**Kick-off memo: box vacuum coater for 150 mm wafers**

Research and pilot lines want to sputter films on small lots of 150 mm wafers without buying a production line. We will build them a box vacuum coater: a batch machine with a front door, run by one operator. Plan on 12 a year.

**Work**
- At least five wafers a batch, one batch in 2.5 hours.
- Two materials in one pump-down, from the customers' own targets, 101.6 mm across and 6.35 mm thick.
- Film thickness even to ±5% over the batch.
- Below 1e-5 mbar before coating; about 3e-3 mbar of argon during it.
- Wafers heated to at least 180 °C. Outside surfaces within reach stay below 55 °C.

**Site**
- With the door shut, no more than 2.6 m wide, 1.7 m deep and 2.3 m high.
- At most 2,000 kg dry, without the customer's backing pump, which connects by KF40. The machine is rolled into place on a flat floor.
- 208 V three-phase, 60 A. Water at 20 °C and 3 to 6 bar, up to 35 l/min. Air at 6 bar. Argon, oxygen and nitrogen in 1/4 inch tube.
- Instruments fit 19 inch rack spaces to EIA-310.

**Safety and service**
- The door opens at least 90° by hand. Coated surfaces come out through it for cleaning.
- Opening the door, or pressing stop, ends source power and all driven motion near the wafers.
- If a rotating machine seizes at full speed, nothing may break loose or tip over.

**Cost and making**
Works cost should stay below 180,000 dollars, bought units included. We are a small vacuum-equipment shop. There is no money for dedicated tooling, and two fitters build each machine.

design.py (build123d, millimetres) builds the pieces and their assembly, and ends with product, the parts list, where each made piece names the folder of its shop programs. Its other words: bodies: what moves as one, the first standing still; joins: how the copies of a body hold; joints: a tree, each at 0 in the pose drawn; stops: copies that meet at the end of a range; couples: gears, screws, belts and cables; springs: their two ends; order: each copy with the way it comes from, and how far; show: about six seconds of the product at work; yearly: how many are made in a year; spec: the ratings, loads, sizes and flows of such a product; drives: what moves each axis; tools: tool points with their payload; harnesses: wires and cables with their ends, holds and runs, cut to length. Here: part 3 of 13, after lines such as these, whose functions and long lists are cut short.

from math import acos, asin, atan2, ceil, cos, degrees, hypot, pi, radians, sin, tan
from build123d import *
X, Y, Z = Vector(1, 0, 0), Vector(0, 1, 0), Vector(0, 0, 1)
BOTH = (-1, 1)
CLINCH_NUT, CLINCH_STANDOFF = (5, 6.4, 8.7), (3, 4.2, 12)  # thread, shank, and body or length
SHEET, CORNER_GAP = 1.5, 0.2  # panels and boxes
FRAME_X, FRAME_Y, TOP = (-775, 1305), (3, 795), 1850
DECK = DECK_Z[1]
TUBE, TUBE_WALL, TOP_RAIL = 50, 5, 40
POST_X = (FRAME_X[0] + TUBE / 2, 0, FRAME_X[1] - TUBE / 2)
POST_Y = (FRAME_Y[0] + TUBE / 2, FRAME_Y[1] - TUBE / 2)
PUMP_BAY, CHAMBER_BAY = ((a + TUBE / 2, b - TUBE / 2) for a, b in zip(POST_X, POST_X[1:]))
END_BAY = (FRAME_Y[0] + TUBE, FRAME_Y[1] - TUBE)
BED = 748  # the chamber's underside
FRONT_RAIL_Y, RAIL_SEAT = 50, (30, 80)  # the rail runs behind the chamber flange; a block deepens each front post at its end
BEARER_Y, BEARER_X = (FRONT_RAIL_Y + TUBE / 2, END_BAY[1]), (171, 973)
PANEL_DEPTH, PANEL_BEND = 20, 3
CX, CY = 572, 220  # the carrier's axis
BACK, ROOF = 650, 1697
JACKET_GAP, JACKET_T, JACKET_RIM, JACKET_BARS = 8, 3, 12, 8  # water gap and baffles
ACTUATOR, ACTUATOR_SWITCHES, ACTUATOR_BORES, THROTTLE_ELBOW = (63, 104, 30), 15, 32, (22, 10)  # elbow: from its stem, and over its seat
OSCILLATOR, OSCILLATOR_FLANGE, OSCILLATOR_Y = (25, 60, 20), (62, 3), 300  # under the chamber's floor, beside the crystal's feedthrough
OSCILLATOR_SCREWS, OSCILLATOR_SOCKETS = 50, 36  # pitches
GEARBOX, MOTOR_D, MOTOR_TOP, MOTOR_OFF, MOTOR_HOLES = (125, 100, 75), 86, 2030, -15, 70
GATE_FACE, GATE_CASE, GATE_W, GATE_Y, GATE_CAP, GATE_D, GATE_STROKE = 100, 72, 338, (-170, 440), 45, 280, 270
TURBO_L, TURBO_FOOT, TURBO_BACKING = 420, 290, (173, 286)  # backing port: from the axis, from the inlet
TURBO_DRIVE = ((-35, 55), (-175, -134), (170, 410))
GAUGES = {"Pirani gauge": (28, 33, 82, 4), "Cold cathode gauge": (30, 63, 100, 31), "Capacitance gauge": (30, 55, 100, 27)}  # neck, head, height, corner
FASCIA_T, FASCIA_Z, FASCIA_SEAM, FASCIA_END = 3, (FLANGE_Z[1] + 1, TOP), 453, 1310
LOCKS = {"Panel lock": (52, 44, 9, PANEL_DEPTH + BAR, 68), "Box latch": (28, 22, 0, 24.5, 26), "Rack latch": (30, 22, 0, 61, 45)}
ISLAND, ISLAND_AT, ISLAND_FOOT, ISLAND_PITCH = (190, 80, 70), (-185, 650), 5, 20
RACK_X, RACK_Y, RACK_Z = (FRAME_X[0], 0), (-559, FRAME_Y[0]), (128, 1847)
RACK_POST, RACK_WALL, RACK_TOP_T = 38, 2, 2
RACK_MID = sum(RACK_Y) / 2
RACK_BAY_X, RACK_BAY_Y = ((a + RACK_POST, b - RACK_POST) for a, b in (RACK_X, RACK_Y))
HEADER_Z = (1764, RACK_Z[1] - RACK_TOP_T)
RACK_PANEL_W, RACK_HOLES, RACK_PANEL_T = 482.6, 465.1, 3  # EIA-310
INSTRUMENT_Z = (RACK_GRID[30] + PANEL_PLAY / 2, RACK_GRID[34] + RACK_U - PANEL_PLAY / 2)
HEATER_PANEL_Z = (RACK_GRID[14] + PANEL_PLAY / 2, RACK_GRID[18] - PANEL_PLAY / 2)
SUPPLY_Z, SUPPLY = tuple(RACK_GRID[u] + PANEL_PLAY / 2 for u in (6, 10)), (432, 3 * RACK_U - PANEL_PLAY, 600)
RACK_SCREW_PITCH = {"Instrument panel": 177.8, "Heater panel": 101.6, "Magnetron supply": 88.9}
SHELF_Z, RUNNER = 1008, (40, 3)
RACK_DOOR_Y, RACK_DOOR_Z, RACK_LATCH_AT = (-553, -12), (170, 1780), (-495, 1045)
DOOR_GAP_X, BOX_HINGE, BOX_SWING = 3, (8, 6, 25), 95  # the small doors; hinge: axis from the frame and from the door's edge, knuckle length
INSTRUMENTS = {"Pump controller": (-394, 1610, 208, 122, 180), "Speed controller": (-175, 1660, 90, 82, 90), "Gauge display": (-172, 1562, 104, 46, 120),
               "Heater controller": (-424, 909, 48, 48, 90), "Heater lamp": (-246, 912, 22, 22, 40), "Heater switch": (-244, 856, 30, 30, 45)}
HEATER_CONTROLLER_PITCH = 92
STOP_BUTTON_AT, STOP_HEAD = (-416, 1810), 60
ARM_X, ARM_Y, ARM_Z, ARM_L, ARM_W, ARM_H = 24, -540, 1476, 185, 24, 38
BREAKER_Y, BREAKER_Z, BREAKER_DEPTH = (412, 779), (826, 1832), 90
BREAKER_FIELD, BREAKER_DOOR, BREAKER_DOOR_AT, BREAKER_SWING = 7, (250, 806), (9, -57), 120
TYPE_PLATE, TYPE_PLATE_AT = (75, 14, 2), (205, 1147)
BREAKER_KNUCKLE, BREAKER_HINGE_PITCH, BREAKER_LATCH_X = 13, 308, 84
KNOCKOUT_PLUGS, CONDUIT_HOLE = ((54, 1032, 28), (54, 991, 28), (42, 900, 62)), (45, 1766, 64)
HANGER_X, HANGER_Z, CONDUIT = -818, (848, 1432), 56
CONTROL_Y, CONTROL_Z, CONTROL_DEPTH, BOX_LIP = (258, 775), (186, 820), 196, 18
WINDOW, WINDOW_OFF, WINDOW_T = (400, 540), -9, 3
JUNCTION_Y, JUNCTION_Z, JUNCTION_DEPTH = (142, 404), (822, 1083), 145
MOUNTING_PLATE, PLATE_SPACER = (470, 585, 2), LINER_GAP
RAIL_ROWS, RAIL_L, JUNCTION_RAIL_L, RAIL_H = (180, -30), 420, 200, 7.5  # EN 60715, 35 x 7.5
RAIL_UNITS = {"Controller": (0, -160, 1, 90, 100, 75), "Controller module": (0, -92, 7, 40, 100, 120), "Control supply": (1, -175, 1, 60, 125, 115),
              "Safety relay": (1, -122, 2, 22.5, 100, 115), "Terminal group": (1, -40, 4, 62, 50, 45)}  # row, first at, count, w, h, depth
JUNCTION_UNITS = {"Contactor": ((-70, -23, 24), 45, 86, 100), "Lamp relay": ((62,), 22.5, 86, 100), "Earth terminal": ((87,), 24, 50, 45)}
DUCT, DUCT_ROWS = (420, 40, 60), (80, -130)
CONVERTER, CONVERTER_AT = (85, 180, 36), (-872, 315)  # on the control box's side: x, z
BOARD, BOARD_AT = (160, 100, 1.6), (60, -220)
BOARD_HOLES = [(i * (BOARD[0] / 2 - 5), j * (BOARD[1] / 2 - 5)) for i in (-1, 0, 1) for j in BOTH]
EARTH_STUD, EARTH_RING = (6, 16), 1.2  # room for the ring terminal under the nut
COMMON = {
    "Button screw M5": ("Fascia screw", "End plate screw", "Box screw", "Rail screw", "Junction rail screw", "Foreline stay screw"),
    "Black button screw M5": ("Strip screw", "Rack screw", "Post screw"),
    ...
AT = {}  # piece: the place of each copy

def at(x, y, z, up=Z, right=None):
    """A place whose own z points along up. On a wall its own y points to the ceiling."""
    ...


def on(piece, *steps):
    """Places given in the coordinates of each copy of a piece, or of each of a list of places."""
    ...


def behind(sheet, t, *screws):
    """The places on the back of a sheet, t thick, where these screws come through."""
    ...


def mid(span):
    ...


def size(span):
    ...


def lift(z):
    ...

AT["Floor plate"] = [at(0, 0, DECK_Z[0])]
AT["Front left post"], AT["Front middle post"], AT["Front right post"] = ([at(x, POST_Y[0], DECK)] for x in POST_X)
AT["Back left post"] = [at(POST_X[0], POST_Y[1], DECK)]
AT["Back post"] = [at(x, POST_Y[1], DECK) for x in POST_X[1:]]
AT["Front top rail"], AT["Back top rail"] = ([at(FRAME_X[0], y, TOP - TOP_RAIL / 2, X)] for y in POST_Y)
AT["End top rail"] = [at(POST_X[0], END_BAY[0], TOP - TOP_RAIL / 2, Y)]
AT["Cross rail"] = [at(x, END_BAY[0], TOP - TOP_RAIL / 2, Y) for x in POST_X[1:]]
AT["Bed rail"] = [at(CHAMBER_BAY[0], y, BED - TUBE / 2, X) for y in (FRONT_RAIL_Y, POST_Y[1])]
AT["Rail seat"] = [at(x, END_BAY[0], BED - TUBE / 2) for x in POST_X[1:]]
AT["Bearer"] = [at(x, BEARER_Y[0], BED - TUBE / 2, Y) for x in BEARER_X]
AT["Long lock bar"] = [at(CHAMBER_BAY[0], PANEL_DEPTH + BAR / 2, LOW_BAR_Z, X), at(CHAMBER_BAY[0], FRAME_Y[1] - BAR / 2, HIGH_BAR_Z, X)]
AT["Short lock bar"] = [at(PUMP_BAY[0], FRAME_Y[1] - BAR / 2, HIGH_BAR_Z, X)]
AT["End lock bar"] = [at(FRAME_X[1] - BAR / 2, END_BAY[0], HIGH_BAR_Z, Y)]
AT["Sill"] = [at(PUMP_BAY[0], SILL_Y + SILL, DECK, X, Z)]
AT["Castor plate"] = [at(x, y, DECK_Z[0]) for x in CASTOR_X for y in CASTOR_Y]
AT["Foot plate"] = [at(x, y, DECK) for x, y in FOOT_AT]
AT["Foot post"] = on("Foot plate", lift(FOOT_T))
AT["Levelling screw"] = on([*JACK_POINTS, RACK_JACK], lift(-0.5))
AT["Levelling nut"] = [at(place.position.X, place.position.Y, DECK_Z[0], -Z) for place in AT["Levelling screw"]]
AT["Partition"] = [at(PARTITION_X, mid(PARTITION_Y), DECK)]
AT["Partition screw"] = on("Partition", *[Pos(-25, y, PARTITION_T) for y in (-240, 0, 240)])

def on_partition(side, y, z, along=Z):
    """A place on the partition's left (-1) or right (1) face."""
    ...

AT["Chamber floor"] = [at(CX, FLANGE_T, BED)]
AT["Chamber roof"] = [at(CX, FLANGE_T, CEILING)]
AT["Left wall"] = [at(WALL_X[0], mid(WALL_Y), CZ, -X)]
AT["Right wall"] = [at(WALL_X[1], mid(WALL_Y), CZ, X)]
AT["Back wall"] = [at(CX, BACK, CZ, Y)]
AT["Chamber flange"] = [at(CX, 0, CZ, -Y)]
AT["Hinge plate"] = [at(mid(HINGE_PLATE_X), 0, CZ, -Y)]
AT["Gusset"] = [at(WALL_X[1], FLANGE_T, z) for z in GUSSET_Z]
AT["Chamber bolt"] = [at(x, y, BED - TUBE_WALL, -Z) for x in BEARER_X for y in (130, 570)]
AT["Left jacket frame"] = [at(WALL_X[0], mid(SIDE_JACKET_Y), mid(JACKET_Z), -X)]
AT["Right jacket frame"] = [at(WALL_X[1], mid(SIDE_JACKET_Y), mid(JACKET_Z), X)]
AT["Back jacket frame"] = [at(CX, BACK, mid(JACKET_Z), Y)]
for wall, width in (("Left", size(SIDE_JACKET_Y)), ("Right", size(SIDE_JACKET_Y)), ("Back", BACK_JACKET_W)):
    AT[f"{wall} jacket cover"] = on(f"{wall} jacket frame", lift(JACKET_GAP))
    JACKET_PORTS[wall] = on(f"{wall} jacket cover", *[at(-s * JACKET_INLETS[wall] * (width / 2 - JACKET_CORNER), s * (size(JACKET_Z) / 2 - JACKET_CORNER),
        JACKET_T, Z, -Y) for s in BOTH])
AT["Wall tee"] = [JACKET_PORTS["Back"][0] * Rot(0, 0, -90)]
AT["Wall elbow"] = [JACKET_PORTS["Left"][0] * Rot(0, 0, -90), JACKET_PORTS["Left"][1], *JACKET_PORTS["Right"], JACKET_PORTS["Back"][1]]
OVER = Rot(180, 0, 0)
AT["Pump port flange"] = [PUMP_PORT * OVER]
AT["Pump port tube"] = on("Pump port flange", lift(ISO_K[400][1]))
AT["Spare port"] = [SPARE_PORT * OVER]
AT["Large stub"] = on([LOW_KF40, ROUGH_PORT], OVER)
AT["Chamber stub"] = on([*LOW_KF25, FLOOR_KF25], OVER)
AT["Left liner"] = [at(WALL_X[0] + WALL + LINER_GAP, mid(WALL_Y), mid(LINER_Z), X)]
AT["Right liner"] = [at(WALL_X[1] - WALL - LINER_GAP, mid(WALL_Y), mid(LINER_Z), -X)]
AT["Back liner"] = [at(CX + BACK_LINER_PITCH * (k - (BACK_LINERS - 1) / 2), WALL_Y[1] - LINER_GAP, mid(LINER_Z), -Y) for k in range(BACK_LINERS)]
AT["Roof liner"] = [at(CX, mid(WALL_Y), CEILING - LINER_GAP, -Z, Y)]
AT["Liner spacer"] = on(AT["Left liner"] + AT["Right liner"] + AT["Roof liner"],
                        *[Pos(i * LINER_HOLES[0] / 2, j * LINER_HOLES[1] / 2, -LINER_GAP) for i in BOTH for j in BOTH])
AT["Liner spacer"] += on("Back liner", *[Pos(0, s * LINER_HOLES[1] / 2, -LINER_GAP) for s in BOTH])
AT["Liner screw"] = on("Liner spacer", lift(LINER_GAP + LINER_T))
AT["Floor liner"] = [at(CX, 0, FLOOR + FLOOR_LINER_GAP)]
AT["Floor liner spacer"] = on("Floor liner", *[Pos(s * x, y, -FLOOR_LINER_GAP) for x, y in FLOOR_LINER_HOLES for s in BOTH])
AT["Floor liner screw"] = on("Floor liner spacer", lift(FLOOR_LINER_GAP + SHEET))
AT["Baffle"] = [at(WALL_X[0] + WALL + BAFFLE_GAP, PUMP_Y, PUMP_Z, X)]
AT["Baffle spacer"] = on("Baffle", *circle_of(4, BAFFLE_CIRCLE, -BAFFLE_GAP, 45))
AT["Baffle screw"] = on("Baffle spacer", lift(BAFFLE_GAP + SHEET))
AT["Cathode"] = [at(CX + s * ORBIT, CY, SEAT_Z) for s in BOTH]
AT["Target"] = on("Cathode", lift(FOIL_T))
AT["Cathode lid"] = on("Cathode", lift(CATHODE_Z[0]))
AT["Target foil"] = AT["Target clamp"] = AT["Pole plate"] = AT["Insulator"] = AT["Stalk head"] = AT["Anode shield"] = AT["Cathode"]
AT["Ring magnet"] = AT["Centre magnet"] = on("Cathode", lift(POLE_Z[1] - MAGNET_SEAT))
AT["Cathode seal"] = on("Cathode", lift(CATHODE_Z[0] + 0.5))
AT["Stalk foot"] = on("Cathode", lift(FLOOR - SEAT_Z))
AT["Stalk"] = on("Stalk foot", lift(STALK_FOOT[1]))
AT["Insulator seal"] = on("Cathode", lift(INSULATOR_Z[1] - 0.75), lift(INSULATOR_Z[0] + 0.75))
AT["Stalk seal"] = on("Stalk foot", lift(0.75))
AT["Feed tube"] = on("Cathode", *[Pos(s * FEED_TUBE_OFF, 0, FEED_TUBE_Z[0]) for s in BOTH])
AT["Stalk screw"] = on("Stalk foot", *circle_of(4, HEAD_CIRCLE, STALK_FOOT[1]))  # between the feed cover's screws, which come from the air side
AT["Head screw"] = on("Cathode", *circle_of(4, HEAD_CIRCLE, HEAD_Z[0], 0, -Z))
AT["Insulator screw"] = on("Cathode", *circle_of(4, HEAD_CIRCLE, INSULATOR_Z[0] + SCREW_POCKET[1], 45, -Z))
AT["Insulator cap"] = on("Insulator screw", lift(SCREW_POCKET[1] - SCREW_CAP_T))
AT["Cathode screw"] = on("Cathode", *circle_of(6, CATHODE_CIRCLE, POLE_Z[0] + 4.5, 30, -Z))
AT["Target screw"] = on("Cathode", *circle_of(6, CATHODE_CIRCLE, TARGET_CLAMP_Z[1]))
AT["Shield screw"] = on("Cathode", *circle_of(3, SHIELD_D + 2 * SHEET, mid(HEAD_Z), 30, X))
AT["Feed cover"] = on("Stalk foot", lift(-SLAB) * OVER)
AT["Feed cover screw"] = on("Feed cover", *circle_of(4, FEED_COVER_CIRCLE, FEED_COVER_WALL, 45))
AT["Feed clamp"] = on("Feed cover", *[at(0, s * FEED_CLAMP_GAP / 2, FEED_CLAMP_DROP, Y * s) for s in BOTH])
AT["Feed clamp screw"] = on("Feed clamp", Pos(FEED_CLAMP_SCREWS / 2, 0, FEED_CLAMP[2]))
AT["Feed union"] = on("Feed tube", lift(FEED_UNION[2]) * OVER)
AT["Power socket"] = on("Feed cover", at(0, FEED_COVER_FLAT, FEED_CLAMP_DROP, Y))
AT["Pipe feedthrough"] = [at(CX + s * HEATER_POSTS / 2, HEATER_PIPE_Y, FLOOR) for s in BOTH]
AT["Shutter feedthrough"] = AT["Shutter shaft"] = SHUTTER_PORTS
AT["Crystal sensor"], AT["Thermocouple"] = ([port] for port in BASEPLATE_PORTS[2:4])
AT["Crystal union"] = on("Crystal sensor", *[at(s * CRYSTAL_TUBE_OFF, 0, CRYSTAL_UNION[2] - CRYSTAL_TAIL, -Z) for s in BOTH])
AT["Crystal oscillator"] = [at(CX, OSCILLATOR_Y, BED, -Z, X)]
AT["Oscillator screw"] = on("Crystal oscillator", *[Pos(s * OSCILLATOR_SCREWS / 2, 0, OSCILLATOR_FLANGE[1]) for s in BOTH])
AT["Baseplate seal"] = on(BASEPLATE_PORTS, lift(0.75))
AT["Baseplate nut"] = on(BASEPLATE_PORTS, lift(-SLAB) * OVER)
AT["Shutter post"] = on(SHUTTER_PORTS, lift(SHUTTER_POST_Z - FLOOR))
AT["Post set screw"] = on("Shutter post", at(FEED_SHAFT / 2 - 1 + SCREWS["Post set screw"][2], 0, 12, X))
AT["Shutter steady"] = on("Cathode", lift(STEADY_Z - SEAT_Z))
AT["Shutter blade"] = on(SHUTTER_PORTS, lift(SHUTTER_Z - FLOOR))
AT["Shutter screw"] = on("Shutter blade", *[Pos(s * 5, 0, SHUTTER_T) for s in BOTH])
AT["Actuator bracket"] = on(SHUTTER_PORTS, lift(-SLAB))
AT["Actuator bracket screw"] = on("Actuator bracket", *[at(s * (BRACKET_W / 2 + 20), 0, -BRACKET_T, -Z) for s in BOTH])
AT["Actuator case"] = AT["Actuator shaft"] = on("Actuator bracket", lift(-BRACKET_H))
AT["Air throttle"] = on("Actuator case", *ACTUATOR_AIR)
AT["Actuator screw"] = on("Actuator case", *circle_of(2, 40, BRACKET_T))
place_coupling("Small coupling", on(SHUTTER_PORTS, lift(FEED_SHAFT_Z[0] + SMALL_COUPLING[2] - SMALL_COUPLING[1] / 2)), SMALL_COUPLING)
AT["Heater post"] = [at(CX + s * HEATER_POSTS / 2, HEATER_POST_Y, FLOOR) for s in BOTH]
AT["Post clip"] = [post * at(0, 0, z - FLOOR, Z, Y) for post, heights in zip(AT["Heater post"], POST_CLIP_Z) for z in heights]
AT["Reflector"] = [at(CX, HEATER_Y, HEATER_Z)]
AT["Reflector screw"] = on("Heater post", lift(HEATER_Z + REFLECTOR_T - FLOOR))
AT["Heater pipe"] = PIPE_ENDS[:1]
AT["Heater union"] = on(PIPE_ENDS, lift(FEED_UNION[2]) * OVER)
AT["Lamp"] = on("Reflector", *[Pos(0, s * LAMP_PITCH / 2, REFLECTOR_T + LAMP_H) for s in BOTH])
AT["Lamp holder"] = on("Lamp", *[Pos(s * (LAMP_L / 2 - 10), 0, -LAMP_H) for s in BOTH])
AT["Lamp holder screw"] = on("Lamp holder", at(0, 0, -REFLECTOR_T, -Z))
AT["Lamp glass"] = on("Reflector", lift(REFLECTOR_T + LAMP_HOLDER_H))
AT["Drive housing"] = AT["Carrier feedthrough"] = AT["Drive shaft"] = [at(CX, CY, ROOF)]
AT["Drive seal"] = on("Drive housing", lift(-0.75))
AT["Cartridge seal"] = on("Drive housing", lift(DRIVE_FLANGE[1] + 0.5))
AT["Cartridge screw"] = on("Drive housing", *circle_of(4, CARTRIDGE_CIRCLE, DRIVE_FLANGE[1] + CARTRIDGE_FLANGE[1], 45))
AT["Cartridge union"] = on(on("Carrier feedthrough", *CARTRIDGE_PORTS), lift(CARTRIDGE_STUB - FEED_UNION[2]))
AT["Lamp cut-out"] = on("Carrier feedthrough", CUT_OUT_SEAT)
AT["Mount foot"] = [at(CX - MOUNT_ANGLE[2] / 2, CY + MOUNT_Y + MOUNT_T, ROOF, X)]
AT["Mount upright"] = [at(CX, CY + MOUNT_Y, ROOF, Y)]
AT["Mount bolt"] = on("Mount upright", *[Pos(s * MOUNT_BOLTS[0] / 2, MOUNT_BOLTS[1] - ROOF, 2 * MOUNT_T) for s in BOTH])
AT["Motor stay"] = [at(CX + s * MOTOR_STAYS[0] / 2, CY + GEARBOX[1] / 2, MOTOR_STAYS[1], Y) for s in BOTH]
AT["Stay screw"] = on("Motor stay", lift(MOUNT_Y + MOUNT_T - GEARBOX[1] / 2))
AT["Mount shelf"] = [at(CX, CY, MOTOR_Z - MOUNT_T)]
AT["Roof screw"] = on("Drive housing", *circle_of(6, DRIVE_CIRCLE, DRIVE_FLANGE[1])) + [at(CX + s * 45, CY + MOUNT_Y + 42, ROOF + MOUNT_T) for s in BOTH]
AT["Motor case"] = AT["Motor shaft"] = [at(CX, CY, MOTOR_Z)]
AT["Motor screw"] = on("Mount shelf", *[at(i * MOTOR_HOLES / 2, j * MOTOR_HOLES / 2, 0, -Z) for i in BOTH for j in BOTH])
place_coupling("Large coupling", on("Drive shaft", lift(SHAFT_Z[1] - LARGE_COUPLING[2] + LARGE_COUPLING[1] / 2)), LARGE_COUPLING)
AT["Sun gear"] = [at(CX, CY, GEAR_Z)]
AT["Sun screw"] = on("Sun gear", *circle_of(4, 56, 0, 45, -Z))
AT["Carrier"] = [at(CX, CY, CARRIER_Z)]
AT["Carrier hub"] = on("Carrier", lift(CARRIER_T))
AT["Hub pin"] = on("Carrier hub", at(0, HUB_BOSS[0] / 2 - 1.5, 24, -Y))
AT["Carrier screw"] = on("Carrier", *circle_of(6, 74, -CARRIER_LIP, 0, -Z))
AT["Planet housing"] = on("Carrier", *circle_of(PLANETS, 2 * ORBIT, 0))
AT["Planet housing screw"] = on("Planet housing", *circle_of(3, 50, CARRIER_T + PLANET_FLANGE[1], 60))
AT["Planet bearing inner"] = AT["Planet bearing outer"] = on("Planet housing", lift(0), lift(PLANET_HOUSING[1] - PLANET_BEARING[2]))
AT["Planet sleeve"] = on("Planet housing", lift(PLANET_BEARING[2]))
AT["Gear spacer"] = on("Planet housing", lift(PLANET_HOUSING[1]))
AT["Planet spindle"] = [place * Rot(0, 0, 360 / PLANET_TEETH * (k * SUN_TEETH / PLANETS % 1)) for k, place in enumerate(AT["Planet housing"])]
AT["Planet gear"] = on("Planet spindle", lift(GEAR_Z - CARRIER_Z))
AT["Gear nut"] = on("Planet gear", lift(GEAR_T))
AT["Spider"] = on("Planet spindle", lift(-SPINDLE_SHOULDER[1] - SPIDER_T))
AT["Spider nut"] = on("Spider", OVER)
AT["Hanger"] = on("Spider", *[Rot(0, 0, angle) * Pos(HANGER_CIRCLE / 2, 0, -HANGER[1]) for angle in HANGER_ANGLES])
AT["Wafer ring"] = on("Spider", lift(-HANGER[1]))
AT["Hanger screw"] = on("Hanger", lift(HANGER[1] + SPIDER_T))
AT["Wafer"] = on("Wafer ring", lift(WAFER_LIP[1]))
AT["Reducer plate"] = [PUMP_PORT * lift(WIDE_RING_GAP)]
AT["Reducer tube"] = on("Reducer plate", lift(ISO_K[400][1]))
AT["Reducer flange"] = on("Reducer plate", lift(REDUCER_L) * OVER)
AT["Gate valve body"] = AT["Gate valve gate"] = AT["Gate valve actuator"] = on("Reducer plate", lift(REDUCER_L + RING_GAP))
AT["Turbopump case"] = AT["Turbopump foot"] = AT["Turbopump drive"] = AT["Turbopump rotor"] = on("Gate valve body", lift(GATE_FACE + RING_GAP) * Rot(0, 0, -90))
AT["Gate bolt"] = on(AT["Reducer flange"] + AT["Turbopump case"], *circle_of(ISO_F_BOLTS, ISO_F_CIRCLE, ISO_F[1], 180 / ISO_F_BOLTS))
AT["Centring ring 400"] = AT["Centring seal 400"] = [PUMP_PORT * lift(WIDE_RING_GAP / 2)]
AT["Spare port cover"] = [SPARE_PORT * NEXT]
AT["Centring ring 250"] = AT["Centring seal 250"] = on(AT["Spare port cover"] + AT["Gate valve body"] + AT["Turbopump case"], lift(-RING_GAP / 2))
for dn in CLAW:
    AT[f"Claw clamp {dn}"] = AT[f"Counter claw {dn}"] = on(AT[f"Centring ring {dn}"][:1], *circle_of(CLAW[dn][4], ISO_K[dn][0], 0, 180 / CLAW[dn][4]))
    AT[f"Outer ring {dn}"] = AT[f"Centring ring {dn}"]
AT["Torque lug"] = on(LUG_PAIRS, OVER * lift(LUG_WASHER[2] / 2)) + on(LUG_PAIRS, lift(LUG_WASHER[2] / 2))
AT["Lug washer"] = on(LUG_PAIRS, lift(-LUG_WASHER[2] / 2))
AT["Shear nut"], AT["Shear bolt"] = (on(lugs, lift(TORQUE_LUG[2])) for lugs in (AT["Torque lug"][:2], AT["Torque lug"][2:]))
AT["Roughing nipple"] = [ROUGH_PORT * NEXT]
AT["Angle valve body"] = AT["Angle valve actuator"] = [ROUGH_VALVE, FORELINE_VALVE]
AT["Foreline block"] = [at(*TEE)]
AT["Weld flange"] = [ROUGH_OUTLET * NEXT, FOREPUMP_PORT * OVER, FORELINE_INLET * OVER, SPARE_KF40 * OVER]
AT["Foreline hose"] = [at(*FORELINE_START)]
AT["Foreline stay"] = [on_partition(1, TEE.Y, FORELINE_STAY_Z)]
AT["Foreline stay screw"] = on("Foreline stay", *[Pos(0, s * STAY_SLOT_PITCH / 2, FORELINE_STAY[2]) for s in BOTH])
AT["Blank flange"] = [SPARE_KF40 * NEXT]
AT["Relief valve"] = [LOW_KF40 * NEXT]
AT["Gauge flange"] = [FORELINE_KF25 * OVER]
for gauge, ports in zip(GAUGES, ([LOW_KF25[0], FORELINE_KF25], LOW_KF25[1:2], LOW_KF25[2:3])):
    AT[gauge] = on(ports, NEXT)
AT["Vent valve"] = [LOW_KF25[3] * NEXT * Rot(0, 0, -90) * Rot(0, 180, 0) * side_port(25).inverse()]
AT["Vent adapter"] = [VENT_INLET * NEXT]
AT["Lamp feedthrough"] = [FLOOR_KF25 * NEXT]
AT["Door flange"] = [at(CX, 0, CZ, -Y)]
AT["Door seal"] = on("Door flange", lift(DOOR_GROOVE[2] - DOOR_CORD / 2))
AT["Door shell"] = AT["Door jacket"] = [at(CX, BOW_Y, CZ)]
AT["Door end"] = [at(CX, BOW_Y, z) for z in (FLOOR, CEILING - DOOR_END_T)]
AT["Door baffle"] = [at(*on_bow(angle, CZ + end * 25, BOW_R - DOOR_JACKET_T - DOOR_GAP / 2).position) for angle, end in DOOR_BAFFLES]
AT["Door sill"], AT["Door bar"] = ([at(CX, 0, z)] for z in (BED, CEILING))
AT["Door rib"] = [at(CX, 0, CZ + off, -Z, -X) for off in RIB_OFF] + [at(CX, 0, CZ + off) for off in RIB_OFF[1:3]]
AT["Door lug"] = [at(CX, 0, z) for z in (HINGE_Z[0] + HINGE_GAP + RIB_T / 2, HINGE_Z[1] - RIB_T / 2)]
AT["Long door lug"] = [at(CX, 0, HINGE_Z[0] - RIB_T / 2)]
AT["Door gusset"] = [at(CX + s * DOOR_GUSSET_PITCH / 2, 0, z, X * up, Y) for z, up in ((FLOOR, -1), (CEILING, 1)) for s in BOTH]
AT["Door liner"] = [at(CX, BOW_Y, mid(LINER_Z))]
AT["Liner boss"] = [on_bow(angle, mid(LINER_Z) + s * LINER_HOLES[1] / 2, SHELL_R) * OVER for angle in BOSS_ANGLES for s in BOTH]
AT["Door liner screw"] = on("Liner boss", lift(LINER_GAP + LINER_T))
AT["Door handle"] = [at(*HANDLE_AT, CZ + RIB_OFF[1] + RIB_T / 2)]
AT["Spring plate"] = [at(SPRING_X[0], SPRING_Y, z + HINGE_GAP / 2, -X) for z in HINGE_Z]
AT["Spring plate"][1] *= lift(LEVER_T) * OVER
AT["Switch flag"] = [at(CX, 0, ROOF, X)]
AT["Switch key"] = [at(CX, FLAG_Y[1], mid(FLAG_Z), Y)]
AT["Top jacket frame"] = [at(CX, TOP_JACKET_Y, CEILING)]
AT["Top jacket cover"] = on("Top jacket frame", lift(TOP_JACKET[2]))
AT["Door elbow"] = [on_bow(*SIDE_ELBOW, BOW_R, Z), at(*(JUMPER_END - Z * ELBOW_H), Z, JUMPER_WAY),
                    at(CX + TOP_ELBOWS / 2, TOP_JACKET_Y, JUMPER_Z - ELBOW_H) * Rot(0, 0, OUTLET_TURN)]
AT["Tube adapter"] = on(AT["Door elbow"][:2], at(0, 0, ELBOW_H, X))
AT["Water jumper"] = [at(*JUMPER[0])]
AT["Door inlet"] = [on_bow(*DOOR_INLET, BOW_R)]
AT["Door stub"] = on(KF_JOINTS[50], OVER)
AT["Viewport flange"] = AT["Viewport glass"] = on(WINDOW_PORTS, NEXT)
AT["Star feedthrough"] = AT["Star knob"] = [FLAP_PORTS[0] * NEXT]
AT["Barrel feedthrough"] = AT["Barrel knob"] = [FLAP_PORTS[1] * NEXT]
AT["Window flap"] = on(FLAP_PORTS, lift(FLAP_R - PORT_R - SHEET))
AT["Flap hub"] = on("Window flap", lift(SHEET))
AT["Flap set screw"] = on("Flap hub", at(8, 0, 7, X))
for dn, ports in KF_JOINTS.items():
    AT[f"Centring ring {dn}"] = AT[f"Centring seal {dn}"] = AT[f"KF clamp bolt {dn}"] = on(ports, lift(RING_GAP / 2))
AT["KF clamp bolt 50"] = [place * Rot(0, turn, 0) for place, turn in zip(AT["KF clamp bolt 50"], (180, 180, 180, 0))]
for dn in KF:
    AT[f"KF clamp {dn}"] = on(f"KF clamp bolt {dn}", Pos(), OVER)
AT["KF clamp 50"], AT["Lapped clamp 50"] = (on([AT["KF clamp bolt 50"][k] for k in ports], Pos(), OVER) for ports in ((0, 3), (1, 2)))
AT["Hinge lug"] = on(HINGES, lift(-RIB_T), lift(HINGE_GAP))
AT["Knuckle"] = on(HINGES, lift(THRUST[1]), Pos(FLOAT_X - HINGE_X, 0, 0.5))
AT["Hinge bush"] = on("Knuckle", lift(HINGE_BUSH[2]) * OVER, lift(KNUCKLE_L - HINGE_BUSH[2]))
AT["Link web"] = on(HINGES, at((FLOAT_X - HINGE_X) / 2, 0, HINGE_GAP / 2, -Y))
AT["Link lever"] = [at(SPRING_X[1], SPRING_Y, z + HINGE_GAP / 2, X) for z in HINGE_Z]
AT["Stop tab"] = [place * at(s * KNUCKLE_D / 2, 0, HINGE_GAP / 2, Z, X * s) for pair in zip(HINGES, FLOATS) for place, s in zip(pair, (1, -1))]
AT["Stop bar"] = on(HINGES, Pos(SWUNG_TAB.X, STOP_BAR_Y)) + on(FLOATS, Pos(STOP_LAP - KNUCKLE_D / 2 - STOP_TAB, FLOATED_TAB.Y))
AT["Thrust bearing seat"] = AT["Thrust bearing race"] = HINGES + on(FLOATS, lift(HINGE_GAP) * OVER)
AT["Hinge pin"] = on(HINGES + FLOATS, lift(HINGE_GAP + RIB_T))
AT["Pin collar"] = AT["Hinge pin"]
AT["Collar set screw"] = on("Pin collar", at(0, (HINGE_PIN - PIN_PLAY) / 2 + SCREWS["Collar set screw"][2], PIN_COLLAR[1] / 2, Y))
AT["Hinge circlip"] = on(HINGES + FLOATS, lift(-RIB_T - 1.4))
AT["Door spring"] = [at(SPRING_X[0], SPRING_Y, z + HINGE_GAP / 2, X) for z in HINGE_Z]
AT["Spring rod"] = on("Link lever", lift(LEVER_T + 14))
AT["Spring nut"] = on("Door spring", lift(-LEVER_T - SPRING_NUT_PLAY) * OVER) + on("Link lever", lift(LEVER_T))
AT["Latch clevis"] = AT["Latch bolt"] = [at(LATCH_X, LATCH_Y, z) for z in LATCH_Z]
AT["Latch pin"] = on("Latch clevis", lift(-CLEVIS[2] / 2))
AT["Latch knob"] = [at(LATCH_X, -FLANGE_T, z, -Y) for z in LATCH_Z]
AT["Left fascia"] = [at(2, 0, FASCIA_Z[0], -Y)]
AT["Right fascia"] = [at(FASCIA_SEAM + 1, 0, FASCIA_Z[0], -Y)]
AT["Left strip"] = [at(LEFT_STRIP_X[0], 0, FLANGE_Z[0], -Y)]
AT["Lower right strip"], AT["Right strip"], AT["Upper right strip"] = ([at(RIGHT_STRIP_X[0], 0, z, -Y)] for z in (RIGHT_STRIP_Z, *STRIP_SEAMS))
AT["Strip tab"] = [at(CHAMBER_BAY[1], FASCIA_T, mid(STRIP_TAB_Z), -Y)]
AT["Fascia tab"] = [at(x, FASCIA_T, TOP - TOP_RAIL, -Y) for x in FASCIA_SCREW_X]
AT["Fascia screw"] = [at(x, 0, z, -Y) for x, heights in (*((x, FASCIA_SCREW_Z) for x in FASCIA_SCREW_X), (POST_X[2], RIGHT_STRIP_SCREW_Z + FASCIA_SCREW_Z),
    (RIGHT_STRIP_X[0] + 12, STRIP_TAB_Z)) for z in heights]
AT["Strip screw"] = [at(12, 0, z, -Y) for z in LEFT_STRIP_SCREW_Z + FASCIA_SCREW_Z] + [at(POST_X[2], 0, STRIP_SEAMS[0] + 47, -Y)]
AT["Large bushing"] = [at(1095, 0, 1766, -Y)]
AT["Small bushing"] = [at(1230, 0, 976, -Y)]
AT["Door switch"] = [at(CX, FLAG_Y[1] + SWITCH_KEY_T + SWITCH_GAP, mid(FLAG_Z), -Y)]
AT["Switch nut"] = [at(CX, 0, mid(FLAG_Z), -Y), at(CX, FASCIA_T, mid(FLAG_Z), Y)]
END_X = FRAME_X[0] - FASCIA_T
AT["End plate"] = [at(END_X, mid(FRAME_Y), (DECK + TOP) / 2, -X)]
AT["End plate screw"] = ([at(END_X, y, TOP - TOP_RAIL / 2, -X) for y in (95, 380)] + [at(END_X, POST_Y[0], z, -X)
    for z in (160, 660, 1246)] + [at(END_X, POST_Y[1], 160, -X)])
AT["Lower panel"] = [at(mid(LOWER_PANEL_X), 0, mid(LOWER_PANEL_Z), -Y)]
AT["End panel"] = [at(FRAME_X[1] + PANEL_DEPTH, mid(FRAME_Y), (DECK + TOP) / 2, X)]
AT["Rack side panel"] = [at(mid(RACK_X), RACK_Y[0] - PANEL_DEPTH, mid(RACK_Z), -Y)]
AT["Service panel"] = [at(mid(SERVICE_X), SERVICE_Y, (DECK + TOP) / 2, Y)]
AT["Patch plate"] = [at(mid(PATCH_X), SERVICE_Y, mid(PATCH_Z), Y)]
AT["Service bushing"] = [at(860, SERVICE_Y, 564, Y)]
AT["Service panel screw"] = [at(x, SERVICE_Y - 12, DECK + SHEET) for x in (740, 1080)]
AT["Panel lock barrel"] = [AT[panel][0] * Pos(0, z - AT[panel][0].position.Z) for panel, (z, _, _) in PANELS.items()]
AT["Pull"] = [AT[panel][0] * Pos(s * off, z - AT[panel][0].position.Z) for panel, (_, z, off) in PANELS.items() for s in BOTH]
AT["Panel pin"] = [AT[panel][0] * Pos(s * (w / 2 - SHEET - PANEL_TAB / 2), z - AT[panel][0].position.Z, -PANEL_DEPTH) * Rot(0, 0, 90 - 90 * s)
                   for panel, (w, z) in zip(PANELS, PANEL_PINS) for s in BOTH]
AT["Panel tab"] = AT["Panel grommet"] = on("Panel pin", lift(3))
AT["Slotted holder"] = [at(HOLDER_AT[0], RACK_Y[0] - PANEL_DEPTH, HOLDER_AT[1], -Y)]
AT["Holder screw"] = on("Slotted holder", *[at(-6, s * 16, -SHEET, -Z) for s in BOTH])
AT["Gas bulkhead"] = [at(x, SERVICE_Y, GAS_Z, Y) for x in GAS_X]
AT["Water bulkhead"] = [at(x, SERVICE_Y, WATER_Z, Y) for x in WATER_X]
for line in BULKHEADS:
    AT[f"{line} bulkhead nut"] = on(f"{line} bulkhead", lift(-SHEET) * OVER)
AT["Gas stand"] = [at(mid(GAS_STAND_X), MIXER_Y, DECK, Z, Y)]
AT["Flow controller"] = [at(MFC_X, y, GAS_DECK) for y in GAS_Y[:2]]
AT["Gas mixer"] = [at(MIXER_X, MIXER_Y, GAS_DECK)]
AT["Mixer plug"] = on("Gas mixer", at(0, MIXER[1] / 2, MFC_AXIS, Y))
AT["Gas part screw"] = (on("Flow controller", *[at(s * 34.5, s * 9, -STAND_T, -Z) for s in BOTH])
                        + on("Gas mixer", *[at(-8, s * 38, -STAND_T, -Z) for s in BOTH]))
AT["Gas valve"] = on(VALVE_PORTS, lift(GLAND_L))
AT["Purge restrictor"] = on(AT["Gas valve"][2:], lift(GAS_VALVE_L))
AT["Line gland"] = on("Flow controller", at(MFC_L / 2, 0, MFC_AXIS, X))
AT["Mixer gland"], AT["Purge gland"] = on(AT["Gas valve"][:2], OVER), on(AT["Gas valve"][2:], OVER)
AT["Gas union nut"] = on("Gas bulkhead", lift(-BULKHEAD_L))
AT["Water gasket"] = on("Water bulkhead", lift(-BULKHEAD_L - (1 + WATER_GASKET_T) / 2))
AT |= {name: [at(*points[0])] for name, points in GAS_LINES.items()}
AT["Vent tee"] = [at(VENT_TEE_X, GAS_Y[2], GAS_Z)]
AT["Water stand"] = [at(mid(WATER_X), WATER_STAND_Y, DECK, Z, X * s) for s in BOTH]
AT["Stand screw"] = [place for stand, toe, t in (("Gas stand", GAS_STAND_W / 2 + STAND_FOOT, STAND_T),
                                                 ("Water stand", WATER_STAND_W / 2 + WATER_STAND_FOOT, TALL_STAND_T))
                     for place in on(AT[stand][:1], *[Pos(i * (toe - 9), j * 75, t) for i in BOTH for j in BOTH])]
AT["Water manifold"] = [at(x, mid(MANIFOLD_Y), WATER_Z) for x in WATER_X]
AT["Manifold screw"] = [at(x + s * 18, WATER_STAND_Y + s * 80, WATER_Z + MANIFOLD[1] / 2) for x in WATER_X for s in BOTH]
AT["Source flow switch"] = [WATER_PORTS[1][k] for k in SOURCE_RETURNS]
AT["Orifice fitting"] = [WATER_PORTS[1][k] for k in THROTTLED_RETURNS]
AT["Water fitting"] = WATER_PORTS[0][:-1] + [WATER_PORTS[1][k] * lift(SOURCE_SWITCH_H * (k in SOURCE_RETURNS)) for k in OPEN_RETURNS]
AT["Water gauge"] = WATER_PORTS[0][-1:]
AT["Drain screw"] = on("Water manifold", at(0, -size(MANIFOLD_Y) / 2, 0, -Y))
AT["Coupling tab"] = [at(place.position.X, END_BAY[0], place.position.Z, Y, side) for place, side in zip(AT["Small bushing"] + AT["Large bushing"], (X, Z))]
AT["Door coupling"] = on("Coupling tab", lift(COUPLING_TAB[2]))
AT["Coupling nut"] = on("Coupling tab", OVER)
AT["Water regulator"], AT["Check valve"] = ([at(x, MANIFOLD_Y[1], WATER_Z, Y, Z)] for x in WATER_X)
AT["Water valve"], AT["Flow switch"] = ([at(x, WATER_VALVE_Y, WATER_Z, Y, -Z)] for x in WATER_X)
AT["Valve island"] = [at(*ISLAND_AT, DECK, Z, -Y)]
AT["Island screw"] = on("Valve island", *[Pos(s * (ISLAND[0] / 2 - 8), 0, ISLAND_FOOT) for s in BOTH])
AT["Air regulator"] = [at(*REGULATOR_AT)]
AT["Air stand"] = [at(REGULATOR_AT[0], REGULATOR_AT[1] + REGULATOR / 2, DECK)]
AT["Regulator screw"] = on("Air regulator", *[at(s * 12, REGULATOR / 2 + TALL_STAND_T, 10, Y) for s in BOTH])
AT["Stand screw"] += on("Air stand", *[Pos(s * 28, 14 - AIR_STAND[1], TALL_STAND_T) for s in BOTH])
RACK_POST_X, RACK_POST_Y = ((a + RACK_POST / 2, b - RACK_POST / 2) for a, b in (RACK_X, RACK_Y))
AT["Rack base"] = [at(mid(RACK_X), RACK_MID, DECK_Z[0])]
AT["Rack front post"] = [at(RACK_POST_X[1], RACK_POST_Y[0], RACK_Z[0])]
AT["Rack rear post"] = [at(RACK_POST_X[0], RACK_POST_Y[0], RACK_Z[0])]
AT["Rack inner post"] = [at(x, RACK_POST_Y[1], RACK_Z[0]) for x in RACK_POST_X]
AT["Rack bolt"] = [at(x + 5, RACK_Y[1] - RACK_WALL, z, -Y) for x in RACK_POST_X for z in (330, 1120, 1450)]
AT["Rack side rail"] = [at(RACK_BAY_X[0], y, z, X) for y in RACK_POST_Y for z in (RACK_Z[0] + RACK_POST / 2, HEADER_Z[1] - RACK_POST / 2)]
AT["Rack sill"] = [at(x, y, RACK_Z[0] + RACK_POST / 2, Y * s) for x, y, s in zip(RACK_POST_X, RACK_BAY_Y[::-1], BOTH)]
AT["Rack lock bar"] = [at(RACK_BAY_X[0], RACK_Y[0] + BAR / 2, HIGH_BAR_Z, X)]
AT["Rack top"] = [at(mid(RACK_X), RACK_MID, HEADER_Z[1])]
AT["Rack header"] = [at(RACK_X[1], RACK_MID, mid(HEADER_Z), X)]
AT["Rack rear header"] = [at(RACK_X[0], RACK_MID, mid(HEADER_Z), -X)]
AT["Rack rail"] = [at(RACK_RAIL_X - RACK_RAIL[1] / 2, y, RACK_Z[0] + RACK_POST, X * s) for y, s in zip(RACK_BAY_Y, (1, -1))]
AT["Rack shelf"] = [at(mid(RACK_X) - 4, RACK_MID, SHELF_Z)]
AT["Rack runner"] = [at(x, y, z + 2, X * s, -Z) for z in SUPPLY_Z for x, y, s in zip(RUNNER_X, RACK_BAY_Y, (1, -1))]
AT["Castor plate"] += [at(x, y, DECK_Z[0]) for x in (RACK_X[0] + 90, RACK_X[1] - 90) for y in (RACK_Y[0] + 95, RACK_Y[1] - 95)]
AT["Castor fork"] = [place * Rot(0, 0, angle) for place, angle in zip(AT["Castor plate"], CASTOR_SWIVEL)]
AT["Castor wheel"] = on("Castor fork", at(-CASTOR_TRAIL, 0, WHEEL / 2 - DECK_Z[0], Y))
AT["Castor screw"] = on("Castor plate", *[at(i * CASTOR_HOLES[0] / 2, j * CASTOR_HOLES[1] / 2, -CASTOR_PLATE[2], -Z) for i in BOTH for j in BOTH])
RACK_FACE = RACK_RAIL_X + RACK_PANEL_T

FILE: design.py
AT["Instrument panel"] = [at(RACK_FACE, RACK_MID, mid(INSTRUMENT_Z), X)]
AT["Heater panel"] = [at(RACK_FACE, RACK_MID, mid(HEATER_PANEL_Z), X)]
AT["Magnetron supply"] = AT["Supply keypad"] = [at(RACK_FACE, RACK_MID, z + SUPPLY[1] / 2, X) for z in SUPPLY_Z]
AT["Rack screw"] = [place for piece, pitch in RACK_SCREW_PITCH.items()
                    for place in on(piece, *[Pos(i * RACK_HOLES / 2, j * pitch / 2) for i in BOTH for j in BOTH])]
AT |= {name: [at(RACK_FACE, y, z, X)] for name, (y, z, *_) in INSTRUMENTS.items()}
AT["Heater controller"] += on("Heater controller", Pos(HEATER_CONTROLLER_PITCH, 0))
AT["Stop button body"] = AT["Stop button head"] = [at(RACK_X[1], *STOP_BUTTON_AT, X)]
AT["Stop button nut"] = on("Stop button body", lift(-SHEET) * OVER)
AT["Thickness monitor"] = [at(-340, -180, SHELF_Z)]
AT["Arm base"] = AT["Upper arm"] = [at(ARM_X, ARM_Y, ARM_Z)]
AT["Forearm"] = [at(ARM_X, ARM_Y + ARM_L, ARM_Z - ARM_H - 0.2)]
AT["Arm nut"] = [at(RACK_X[1], ARM_Y, ARM_Z + s * 54, X) for s in BOTH]
AT["Arm screw"] = on("Arm nut", lift(8))
RACK_DOOR_X = RACK_X[0] - DOOR_GAP_X - PANEL_DEPTH
AT["Rack door"] = [at(RACK_DOOR_X, mid(RACK_DOOR_Y), mid(RACK_DOOR_Z), -X)]
AT["Rack latch barrel"] = [at(RACK_DOOR_X, *RACK_LATCH_AT, -X, -Z)]
AT["Box hinge pin"] = [at(RACK_X[0] - BOX_HINGE[0], RACK_DOOR_Y[1] - BOX_HINGE[1], z) for z in (350, 1600)]


# ---- Electrical boxes
AT["Breaker box"] = AT["Breaker bus"] = [at(END_X, mid(BREAKER_Y), mid(BREAKER_Z), -X)]
AT["Breaker cover"] = AT["Breaker door"] = on("Breaker box", lift(BREAKER_DEPTH))
AT["Main breaker"] = on("Breaker box", Pos(BREAKER_DOOR_AT[0], 230, 30))
AT["Branch breaker"] = on("Breaker box", *[Pos(BREAKER_DOOR_AT[0] + s * 42, 90 - 58 * k, 30) for s in BOTH for k in range(4)])
BREAKER_HINGES = [at(BREAKER_DOOR_AT[0] - BREAKER_DOOR[0] / 2 - 3, BREAKER_DOOR_AT[1] + k * BREAKER_HINGE_PITCH, SHEET + BREAKER_FIELD + 4.2, Y, -Z)
                  for k in (-1, 0, 1)]
AT["Breaker latch"] = on("Breaker door", Pos(*BREAKER_DOOR_AT) * Pos(BREAKER_LATCH_X, 0, SHEET + BREAKER_FIELD + 3))
AT["Type plate"] = [at(END_X, *TYPE_PLATE_AT, -X)]
KNOCKOUT_SEALS = [at(END_X - depth, BREAKER_Y[1], z, Y) for depth, z, _ in KNOCKOUT_PLUGS]
AT["Small hole seal"], AT["Large hole seal"] = KNOCKOUT_SEALS[:2], KNOCKOUT_SEALS[2:]
AT["Conduit hanger"] = [at(HANGER_X, BREAKER_Y[1], z) for z in HANGER_Z]
AT["Control box"] = [at(END_X, mid(CONTROL_Y), mid(CONTROL_Z), -X)]
AT["Control box end"] = on("Control box", *[at(0, s * size(CONTROL_Z) / 2, 0, Y * -s, X * s) for s in BOTH])
AT["Control door"] = on("Control box", lift(CONTROL_DEPTH + DOOR_GAP_X + PANEL_DEPTH))
AT["Control window"] = on("Control door", Pos(WINDOW_OFF, 0, -SHEET - WINDOW_T))
AT["Box latch barrel"] = on("Control door", Pos(size(CONTROL_Y) / 2 - 32, 0) * Rot(0, 0, -90))
AT["Box hinge pin"] += [at(END_X - CONTROL_DEPTH - BOX_HINGE[0], CONTROL_Y[1] - BOX_HINGE[1], mid(CONTROL_Z) + s * 240) for s in BOTH]
AT["Box hinge leaf"] = AT["Box hinge pin"]
for lock in LOCKS:
    AT[f"{lock} plug"] = AT[f"{lock} cam"] = AT[f"{lock} barrel"]
    AT[f"{lock} nut"] = on(f"{lock} barrel", lift(-SHEET) * OVER)
AT["Mounting plate"] = on("Control box", lift(SHEET + PLATE_SPACER + MOUNTING_PLATE[2]))
AT["Mounting plate screw"] = on("Mounting plate", *[Pos(i * 205, j * 275) for i in BOTH for j in BOTH])
AT["Plate spacer"] = on("Mounting plate screw", lift(-PLATE_SPACER - MOUNTING_PLATE[2]))
AT["Control rail"] = on("Mounting plate", *[Pos(0, y, RAIL_H) for y in RAIL_ROWS])
AT["Wire duct"] = on("Mounting plate", *[Pos(0, y) for y in DUCT_ROWS])
AT["Duct lid"] = on("Wire duct", lift(DUCT[2]))
AT["Rail screw"] = on("Control rail", *[Pos(s * 190, 0, 1 - RAIL_H) for s in BOTH]) + on("Wire duct", *[Pos(s * 190, 0, 2) for s in BOTH])
AT |= {name: [AT["Control rail"][row] * Pos(x + k * (w + 0.5), 0) for k in range(count)] for name, (row, x, count, w, _, _) in RAIL_UNITS.items()}
AT["Interlock board"] = on("Mounting plate", Pos(*BOARD_AT, CLINCH_STANDOFF[2] - MOUNTING_PLATE[2]))
AT["Board screw"] = on("Interlock board", *[Pos(x, y, BOARD[2]) for x, y in BOARD_HOLES])
AT["Board standoff"] = on("Board screw", lift(-BOARD[2] - CLINCH_STANDOFF[2]))
AT["Converter"] = [at(CONVERTER_AT[0], CONTROL_Y[0] + SHEET, CONVERTER_AT[1], Y)]
AT["Converter screw"] = on("Converter", *[at(i * 25, j * 70, -SHEET, -Z) for i in BOTH for j in BOTH])
CONVERTER_ENTRY = at(0, CONVERTER[1] / 2 - 4, 17, Y, X)
AT["Junction box"] = [at(END_X, mid(JUNCTION_Y), mid(JUNCTION_Z), -X)]
AT["Junction cover"] = on("Junction box", lift(JUNCTION_DEPTH))
AT["Junction rail"] = on("Junction box", Pos(0, 20, SHEET + RAIL_H))
AT["Junction rail screw"] = on("Junction rail", *[Pos(s * 92, 0, 1 - RAIL_H) for s in BOTH])
AT |= {name: on("Junction rail", *[Pos(x, 0) for x in places]) for name, (places, *_) in JUNCTION_UNITS.items()}
AT["Post screw"] = [at(END_X - SHEET, POST_Y[1] - 8, z, -X) for z in (900, 1250, 1770)]
AT["Box screw"] = (on("Breaker box", *[Pos(140, s * 420, SHEET) for s in BOTH])
                   + on("Junction box", *[Pos(i * 100, j * 100, SHEET) for i in BOTH for j in BOTH])
                   + on("Control box", *[Pos(i * 110, j * 295, SHEET) for i in BOTH for j in BOTH]))
AT["End plate nut"] = behind("End plate", FASCIA_T, "Box screw", "Mounting plate screw", "Junction rail screw")
AT["Rail nut"] = behind("Mounting plate", MOUNTING_PLATE[2], "Rail screw")
AT["Wall bushing"] = (on("Breaker box", *[Pos(x, -440, SHEET) for x in (-40, 40)]) + on("Junction box", *[Pos(x, -85, SHEET) for x in (-62, 0, 62)])
                      + on("Control box", *[Pos(x, -230, SHEET) for x in (-200, -145, -90)]))
AT["Cover screw"] = (on("Breaker cover", *[Pos(s * (size(BREAKER_Y) / 2 - 11), y, SHEET) for s in BOTH for y in (-395, 0, 395)])
                     + on("Junction cover", *[Pos(i * (size(JUNCTION_Y) / 2 - 10), j * 78, SHEET) for i in BOTH for j in BOTH])
                     + on("Conduit hanger", at(0, 2, 0, Y)))


# ---- Protective earth; the strap leaves each stud along its x
EARTH_POINTS = {"supply": ("Back left post-1", at(POST_X[0], END_BAY[1], 700, -Y, Z)),
                "to controls": ("Back left post-1", at(POST_X[0], END_BAY[1], 460, -Y, -Z)),
                "to rack": ("Front left post-1", at(PUMP_BAY[0], POST_Y[0], 220, X, -Y)),
                "to junction": ("Front left post-1", at(POST_X[0], END_BAY[0], 1020, Y, -Z)),
                "to chamber": ("Bearer-1", at(BEARER_X[0], 250, BED - TUBE, -Z, Y)),
                "chamber": ("Chamber floor-1", at(240, 450, BED, -Z, -Y)),
                "rack": ("Rack base-1", at(-620, -170, RACK_Z[0], Z, Y)),
                "to rack door": ("Rack inner post-1", at(RACK_POST_X[0], RACK_BAY_Y[1], 1380, -Y, -Z)),
                "rack door": ("Rack door-1", at(RACK_DOOR_X + SHEET, -70, 1180, X, Z)),
                "controls": ("Control box end-1", at(END_X - 110, 600, CONTROL_Z[0] + SHEET, Z, Y)),
                "to control door": ("Control box-1", at(END_X - 150, CONTROL_Y[1] - SHEET, 520, -Y, -Z)),
                "control door": ("Control door-1", at(END_X - CONTROL_DEPTH - DOOR_GAP_X - PANEL_DEPTH + SHEET, CONTROL_Y[1] - 22, 340, X, Z)),
                "junction": ("Junction box-1", at(END_X - 90, 200, JUNCTION_Z[0] + SHEET, Z, Y)),
                "to end plate": ("Front left post-1", at(POST_X[0], END_BAY[0], 380, Y, -Z)),
                "end plate": ("End plate-1", at(FRAME_X[0], 170, 270, X, -Y))}
AT["Earth stud"] = [place for _, place in EARTH_POINTS.values()]
AT["Earth nut"] = on("Earth stud", lift(1 + EARTH_RING) * Rot(0, 0, 30))


# ---- Sockets and ties
def rear(unit, x, y=0, row=X):
    """A place on the back of a rack unit."""
    return at(x, y, -(INSTRUMENTS[unit][4] if unit in INSTRUMENTS else SUPPLY[2]), -Z, row)


def entry(unit, side, x=0):
    """The upper (1) or lower (-1) row of terminals of a unit on a rail."""
    _, h, depth = (RAIL_UNITS | JUNCTION_UNITS)[unit][-3:]
    return at(x, side * h / 2, round(0.75 * depth) - 17, Y * side, X)


SOCKETS = {  # piece: the kind and place of each, with its x along the row of pins
    "Pump controller": {"pump": ("M12 4", rear("Pump controller", 0)), "remote": ("pluggable 3.81 4", rear("Pump controller", 60, 30))},
    "Speed controller": {"remote": ("pluggable 3.81 2", rear("Speed controller", -22, 24))},
    "Gauge display": {**{gauge: ("D-sub 9", rear("Gauge display", 40 - 20 * k, 0, Y)) for k, gauge in enumerate(GAUGES)},
                      "remote": ("pluggable 3.81 6", rear("Gauge display", -32))},
    "Heater controller": {"remote": ("pluggable 3.81 4", rear("Heater controller", 0, 12))},
    "Thickness monitor": {"crystal": ("BNC", at(-150, 50, 40, -X)), "remote": ("pluggable 3.81 3", at(-150, -30, 55, -X))},
    "Magnetron supply": {"output": ("HN", rear("Magnetron supply", 60, -25)), "remote": ("D-sub 15", rear("Magnetron supply", -60, 25))},
    "Turbopump foot": {"control": ("M12 4", at(0, 60, TURBO_L))},
    "Turbopump drive": {"mains": ("M12 power 3", at(mid(TURBO_DRIVE[0]), mid(TURBO_DRIVE[1]), TURBO_DRIVE[2][1]))},
    "Gate valve actuator": {"switches": ("M8 4", at(30 - GATE_W / 2, GATE_Y[1] + GATE_CAP + 11, GATE_FACE / 2 - 28, -Z))},
    "Actuator case": {"switches": ("M8 4", at(0, 0, -ACTUATOR[2] - ACTUATOR_SWITCHES, -Z))},
    "Crystal sensor": {"crystal": ("SMA", at(0, 8, -62, -Z))},
    "Crystal oscillator": {"crystal": ("SMA", at(0, OSCILLATOR_SOCKETS / 2, OSCILLATOR[2])), "monitor": ("BNC", at(0, -OSCILLATOR_SOCKETS / 2, OSCILLATOR[2]))},
    "Lamp feedthrough": {"lamps": ("M17 4", lift(30))},
    "Gas valve": {"coil": ("M8 3", at(46, 0, 26, X))},
    "Water valve": {"coil": ("M12 4", at(70, 0, 38, X))},
    "Flow switch": {"contact": ("M8 3", at(55, 0, 38, X))},
    "Source flow switch": {"contact": ("M8 3", at(20, 0, 40, X))},
    "Valve island": {"coils": ("D-sub 9", at(ISLAND[0] / 2 - 17, -22, 21, X))},
    "Controller": {"supply": ("pluggable 3.81 3", entry("Controller", -1, -30)), "backing pump": ("pluggable 3.81 2", at(-20, -22, 70)),
                   "gate": ("pluggable 3.81 4", at(20, -22, 70)),
                   "foreline": ("pluggable 3.81 4", at(20, 22, 70))},
    "Controller module": {"field": ("pluggable 3.81 8", entry("Controller module", -1))},
}
TIES = {  # the copy that carries each mount, and its place, with x along the bundle
    **{name: ("Floor plate-1", at(x, y, DECK, Z, along)) for name, x, y, along in (
        ("floor 1", -440, 728, X), ("floor 2", -310, 620, -Y), ("floor 3", -150, 460, X), ("floor 4", 0, 660, Y), ("floor 5", 220, 460, X),
            ("floor 6", 590, 420, X), ("floor 7", 680, 660, Y), ("floor 8", 870, 415, X),
        ("water 1", 480, 260, -X), ("water 2", 170, 250, -X), ("air 1", 560, 550, -X), ("air 2", 120, 545, -X), ("shutters 1", 40, 340, X),
            ("shutters 2", 380, 340, X), ("shutters 3", 640, 330, X), ("floor coil", -655, 600, -Y))},
    **{name: ("End plate-1", at(FRAME_X[0], y, z, X, along)) for name, y, z, along in (
        ("feeders", 445, 880, -Y), ("sources", 170, 720, -Z), ("mains 1", 660, 760, -Z), ("mains 2", 680, 420, -Z), ("mains 3", 520, 1080, Z),
            ("mains 4", 480, 1500, Z), ("mains 5", 200, 1720, -Y),
        ("control 1", 440, 273, -Y), ("control 2", 273, 400, Z), ("control 3", 273, 740, Z))},
    **{f"rack {k + 1}": ("Rack inner post-1", at(RACK_BAY_X[0], RACK_POST_Y[1], z, X, Z)) for k, z in enumerate((640, 880, 1120, 1650))},
    "rack top": ("Rack side rail-4", at(-400, RACK_POST_Y[1], HEADER_Z[1] - RACK_POST, -Z)),
    "shelf": ("Rack shelf-1", at(-280, -320, SHELF_Z - SHEET, -Z)),
    **{name: ("Front middle post-1", at(POST_X[1], END_BAY[0], z, Y, X))
       for name, z in (("sensors", 540), ("right coax", 580), ("left coax", 615), ("lamps", 650), ("gauges 1", 1560))},
    **{name: ("Back post-1", at(POST_X[1], END_BAY[1], z, -Y, along)) for name, z, along in (("post 1", 320, Z), ("post 2", 950, Z), ("post 3", 1640, Z))},
    "gauges 2": ("Back post-1", at(CHAMBER_BAY[0], POST_Y[1], 1200, X, -Z)),
    **{f"door hose {k + 1}": ("Front right post-1", at(POST_X[2] - 8, END_BAY[0], z, Y, Z)) for k, z in enumerate((1060, 1450))},
    **{f"water {k + 3}": ("Front middle post-1", at(POST_X[1], END_BAY[0], z, Y, Z)) for k, z in enumerate((860, 1300))},
    "cross rail": ("Cross rail-1", at(POST_X[1], 260, TOP - TOP_RAIL, -Z, -Y)),
    **{f"bed rail {k + 1}": ("Bed rail-1", at(x, FRONT_RAIL_Y, BED - TUBE, -Z)) for k, x in enumerate((420, 700))},
    **{f"vent {k + 1}": ("Bed rail-2", at(x, END_BAY[1], BED - TUBE / 2, -Y)) for k, x in enumerate((280, 540))},
    "bearer": ("Bearer-1", at(BEARER_X[0], 480, BED - TUBE, -Z, Y)),
    **{f"right {line}": ("Bearer-2", at(BEARER_X[1] + TUBE / 2, y, BED - TUBE / 2, X, Z)) for line, y in (("supply", 542), ("return", 480))},
    **{f"back {line}": ("Back wall-1", at(x, BACK, 805, Y, Z)) for line, x in (("supply", 320), ("return", 920))},
    "right jacket": ("Right jacket cover-1", AT["Right jacket cover"][0] * at(-60, -20, JACKET_T) * Rot(0, 0, 120)),
    "back jacket": ("Back jacket cover-1", AT["Back jacket cover"][0] * at(-320, -60, JACKET_T, Z, Y)),
    "drive water 1": ("Bearer-2", at(BEARER_X[1] + TUBE / 2, 330, BED - TUBE / 2, X, Z)),
    **{f"drive water {k + 2}": ("Right jacket cover-1", AT["Right jacket cover"][0] * at(y, z, JACKET_T, Z, Y)) for k, (y, z) in enumerate(((120, -60), (40, 280)))},
    "drive water 4": ("Chamber roof-1", at(850, CY, ROOF, Z, -X)),
    **{f"roof {k + 1}": ("Chamber roof-1", at(x, 80, ROOF, Z, -X)) for k, x in enumerate((500, 260))},
    "roof 3": ("Chamber roof-1", at(220, 160, ROOF)),
    "gate body": ("Gate valve body-1", AT["Gate valve body"][0] * at(-100, 310, (GATE_FACE + GATE_CASE) / 2, Z, Y)),
    **{name: ("Partition-1", on_partition(*where)) for name, *where in (
        ("valves 1", 1, 440, 430, Z - Y), ("valves 2", 1, 400, 660), ("spare 1", -1, 200, 720, -Z), ("spare 2", -1, 385, 440, Y), ("spare 3", -1, 280, 600))},
    **{f"{side} gutter {k + 1}": ("Breaker box-1", at(END_X - 50, y + s * SHEET, z, Y * s, -Z)) for side, y, s in zip(("right", "left"), BREAKER_Y, (1, -1))
       for k, z in enumerate((1220, 1110))},
    "junction": ("Junction box-1", at(END_X - 67, JUNCTION_Y[1] - SHEET, 1000, -Y, Z)),
    **{name: ("Control box-1", at(END_X - depth, CONTROL_Y[1] - SHEET, z, -Y, along))
       for name, depth, z, along in (("digital", 50, 700, Z), ("starter 1", 105, 570, -Z), ("starter 2", 105, 400, -Z))},
    **{f"analogue {k + 1}": ("Control box-1", at(CONVERTER_AT[0], CONTROL_Y[0] + SHEET, z, Y, Z)) for k, z in enumerate((540, 690))},
    **{f"lid {k + 1}": ("Duct lid-2", AT["Duct lid"][1] * at(x, 0, SHEET, Z, -Y)) for k, x in enumerate((-20, 125))},
    "gearbox": ("Motor case-1", AT["Motor case"][0] * at(MOTOR_OFF + GEARBOX[0] / 2, 0, 55, X, -Z)),
}
AT["Tie mount"] = [place for _, place in TIES.values()]
AT |= {name: [place for use in uses for place in AT[use]] for name, uses in COMMON.items()}
COPIES = {piece: [f"{piece}-{k + 1}" for k in range(len(places))] for piece, places in AT.items()}
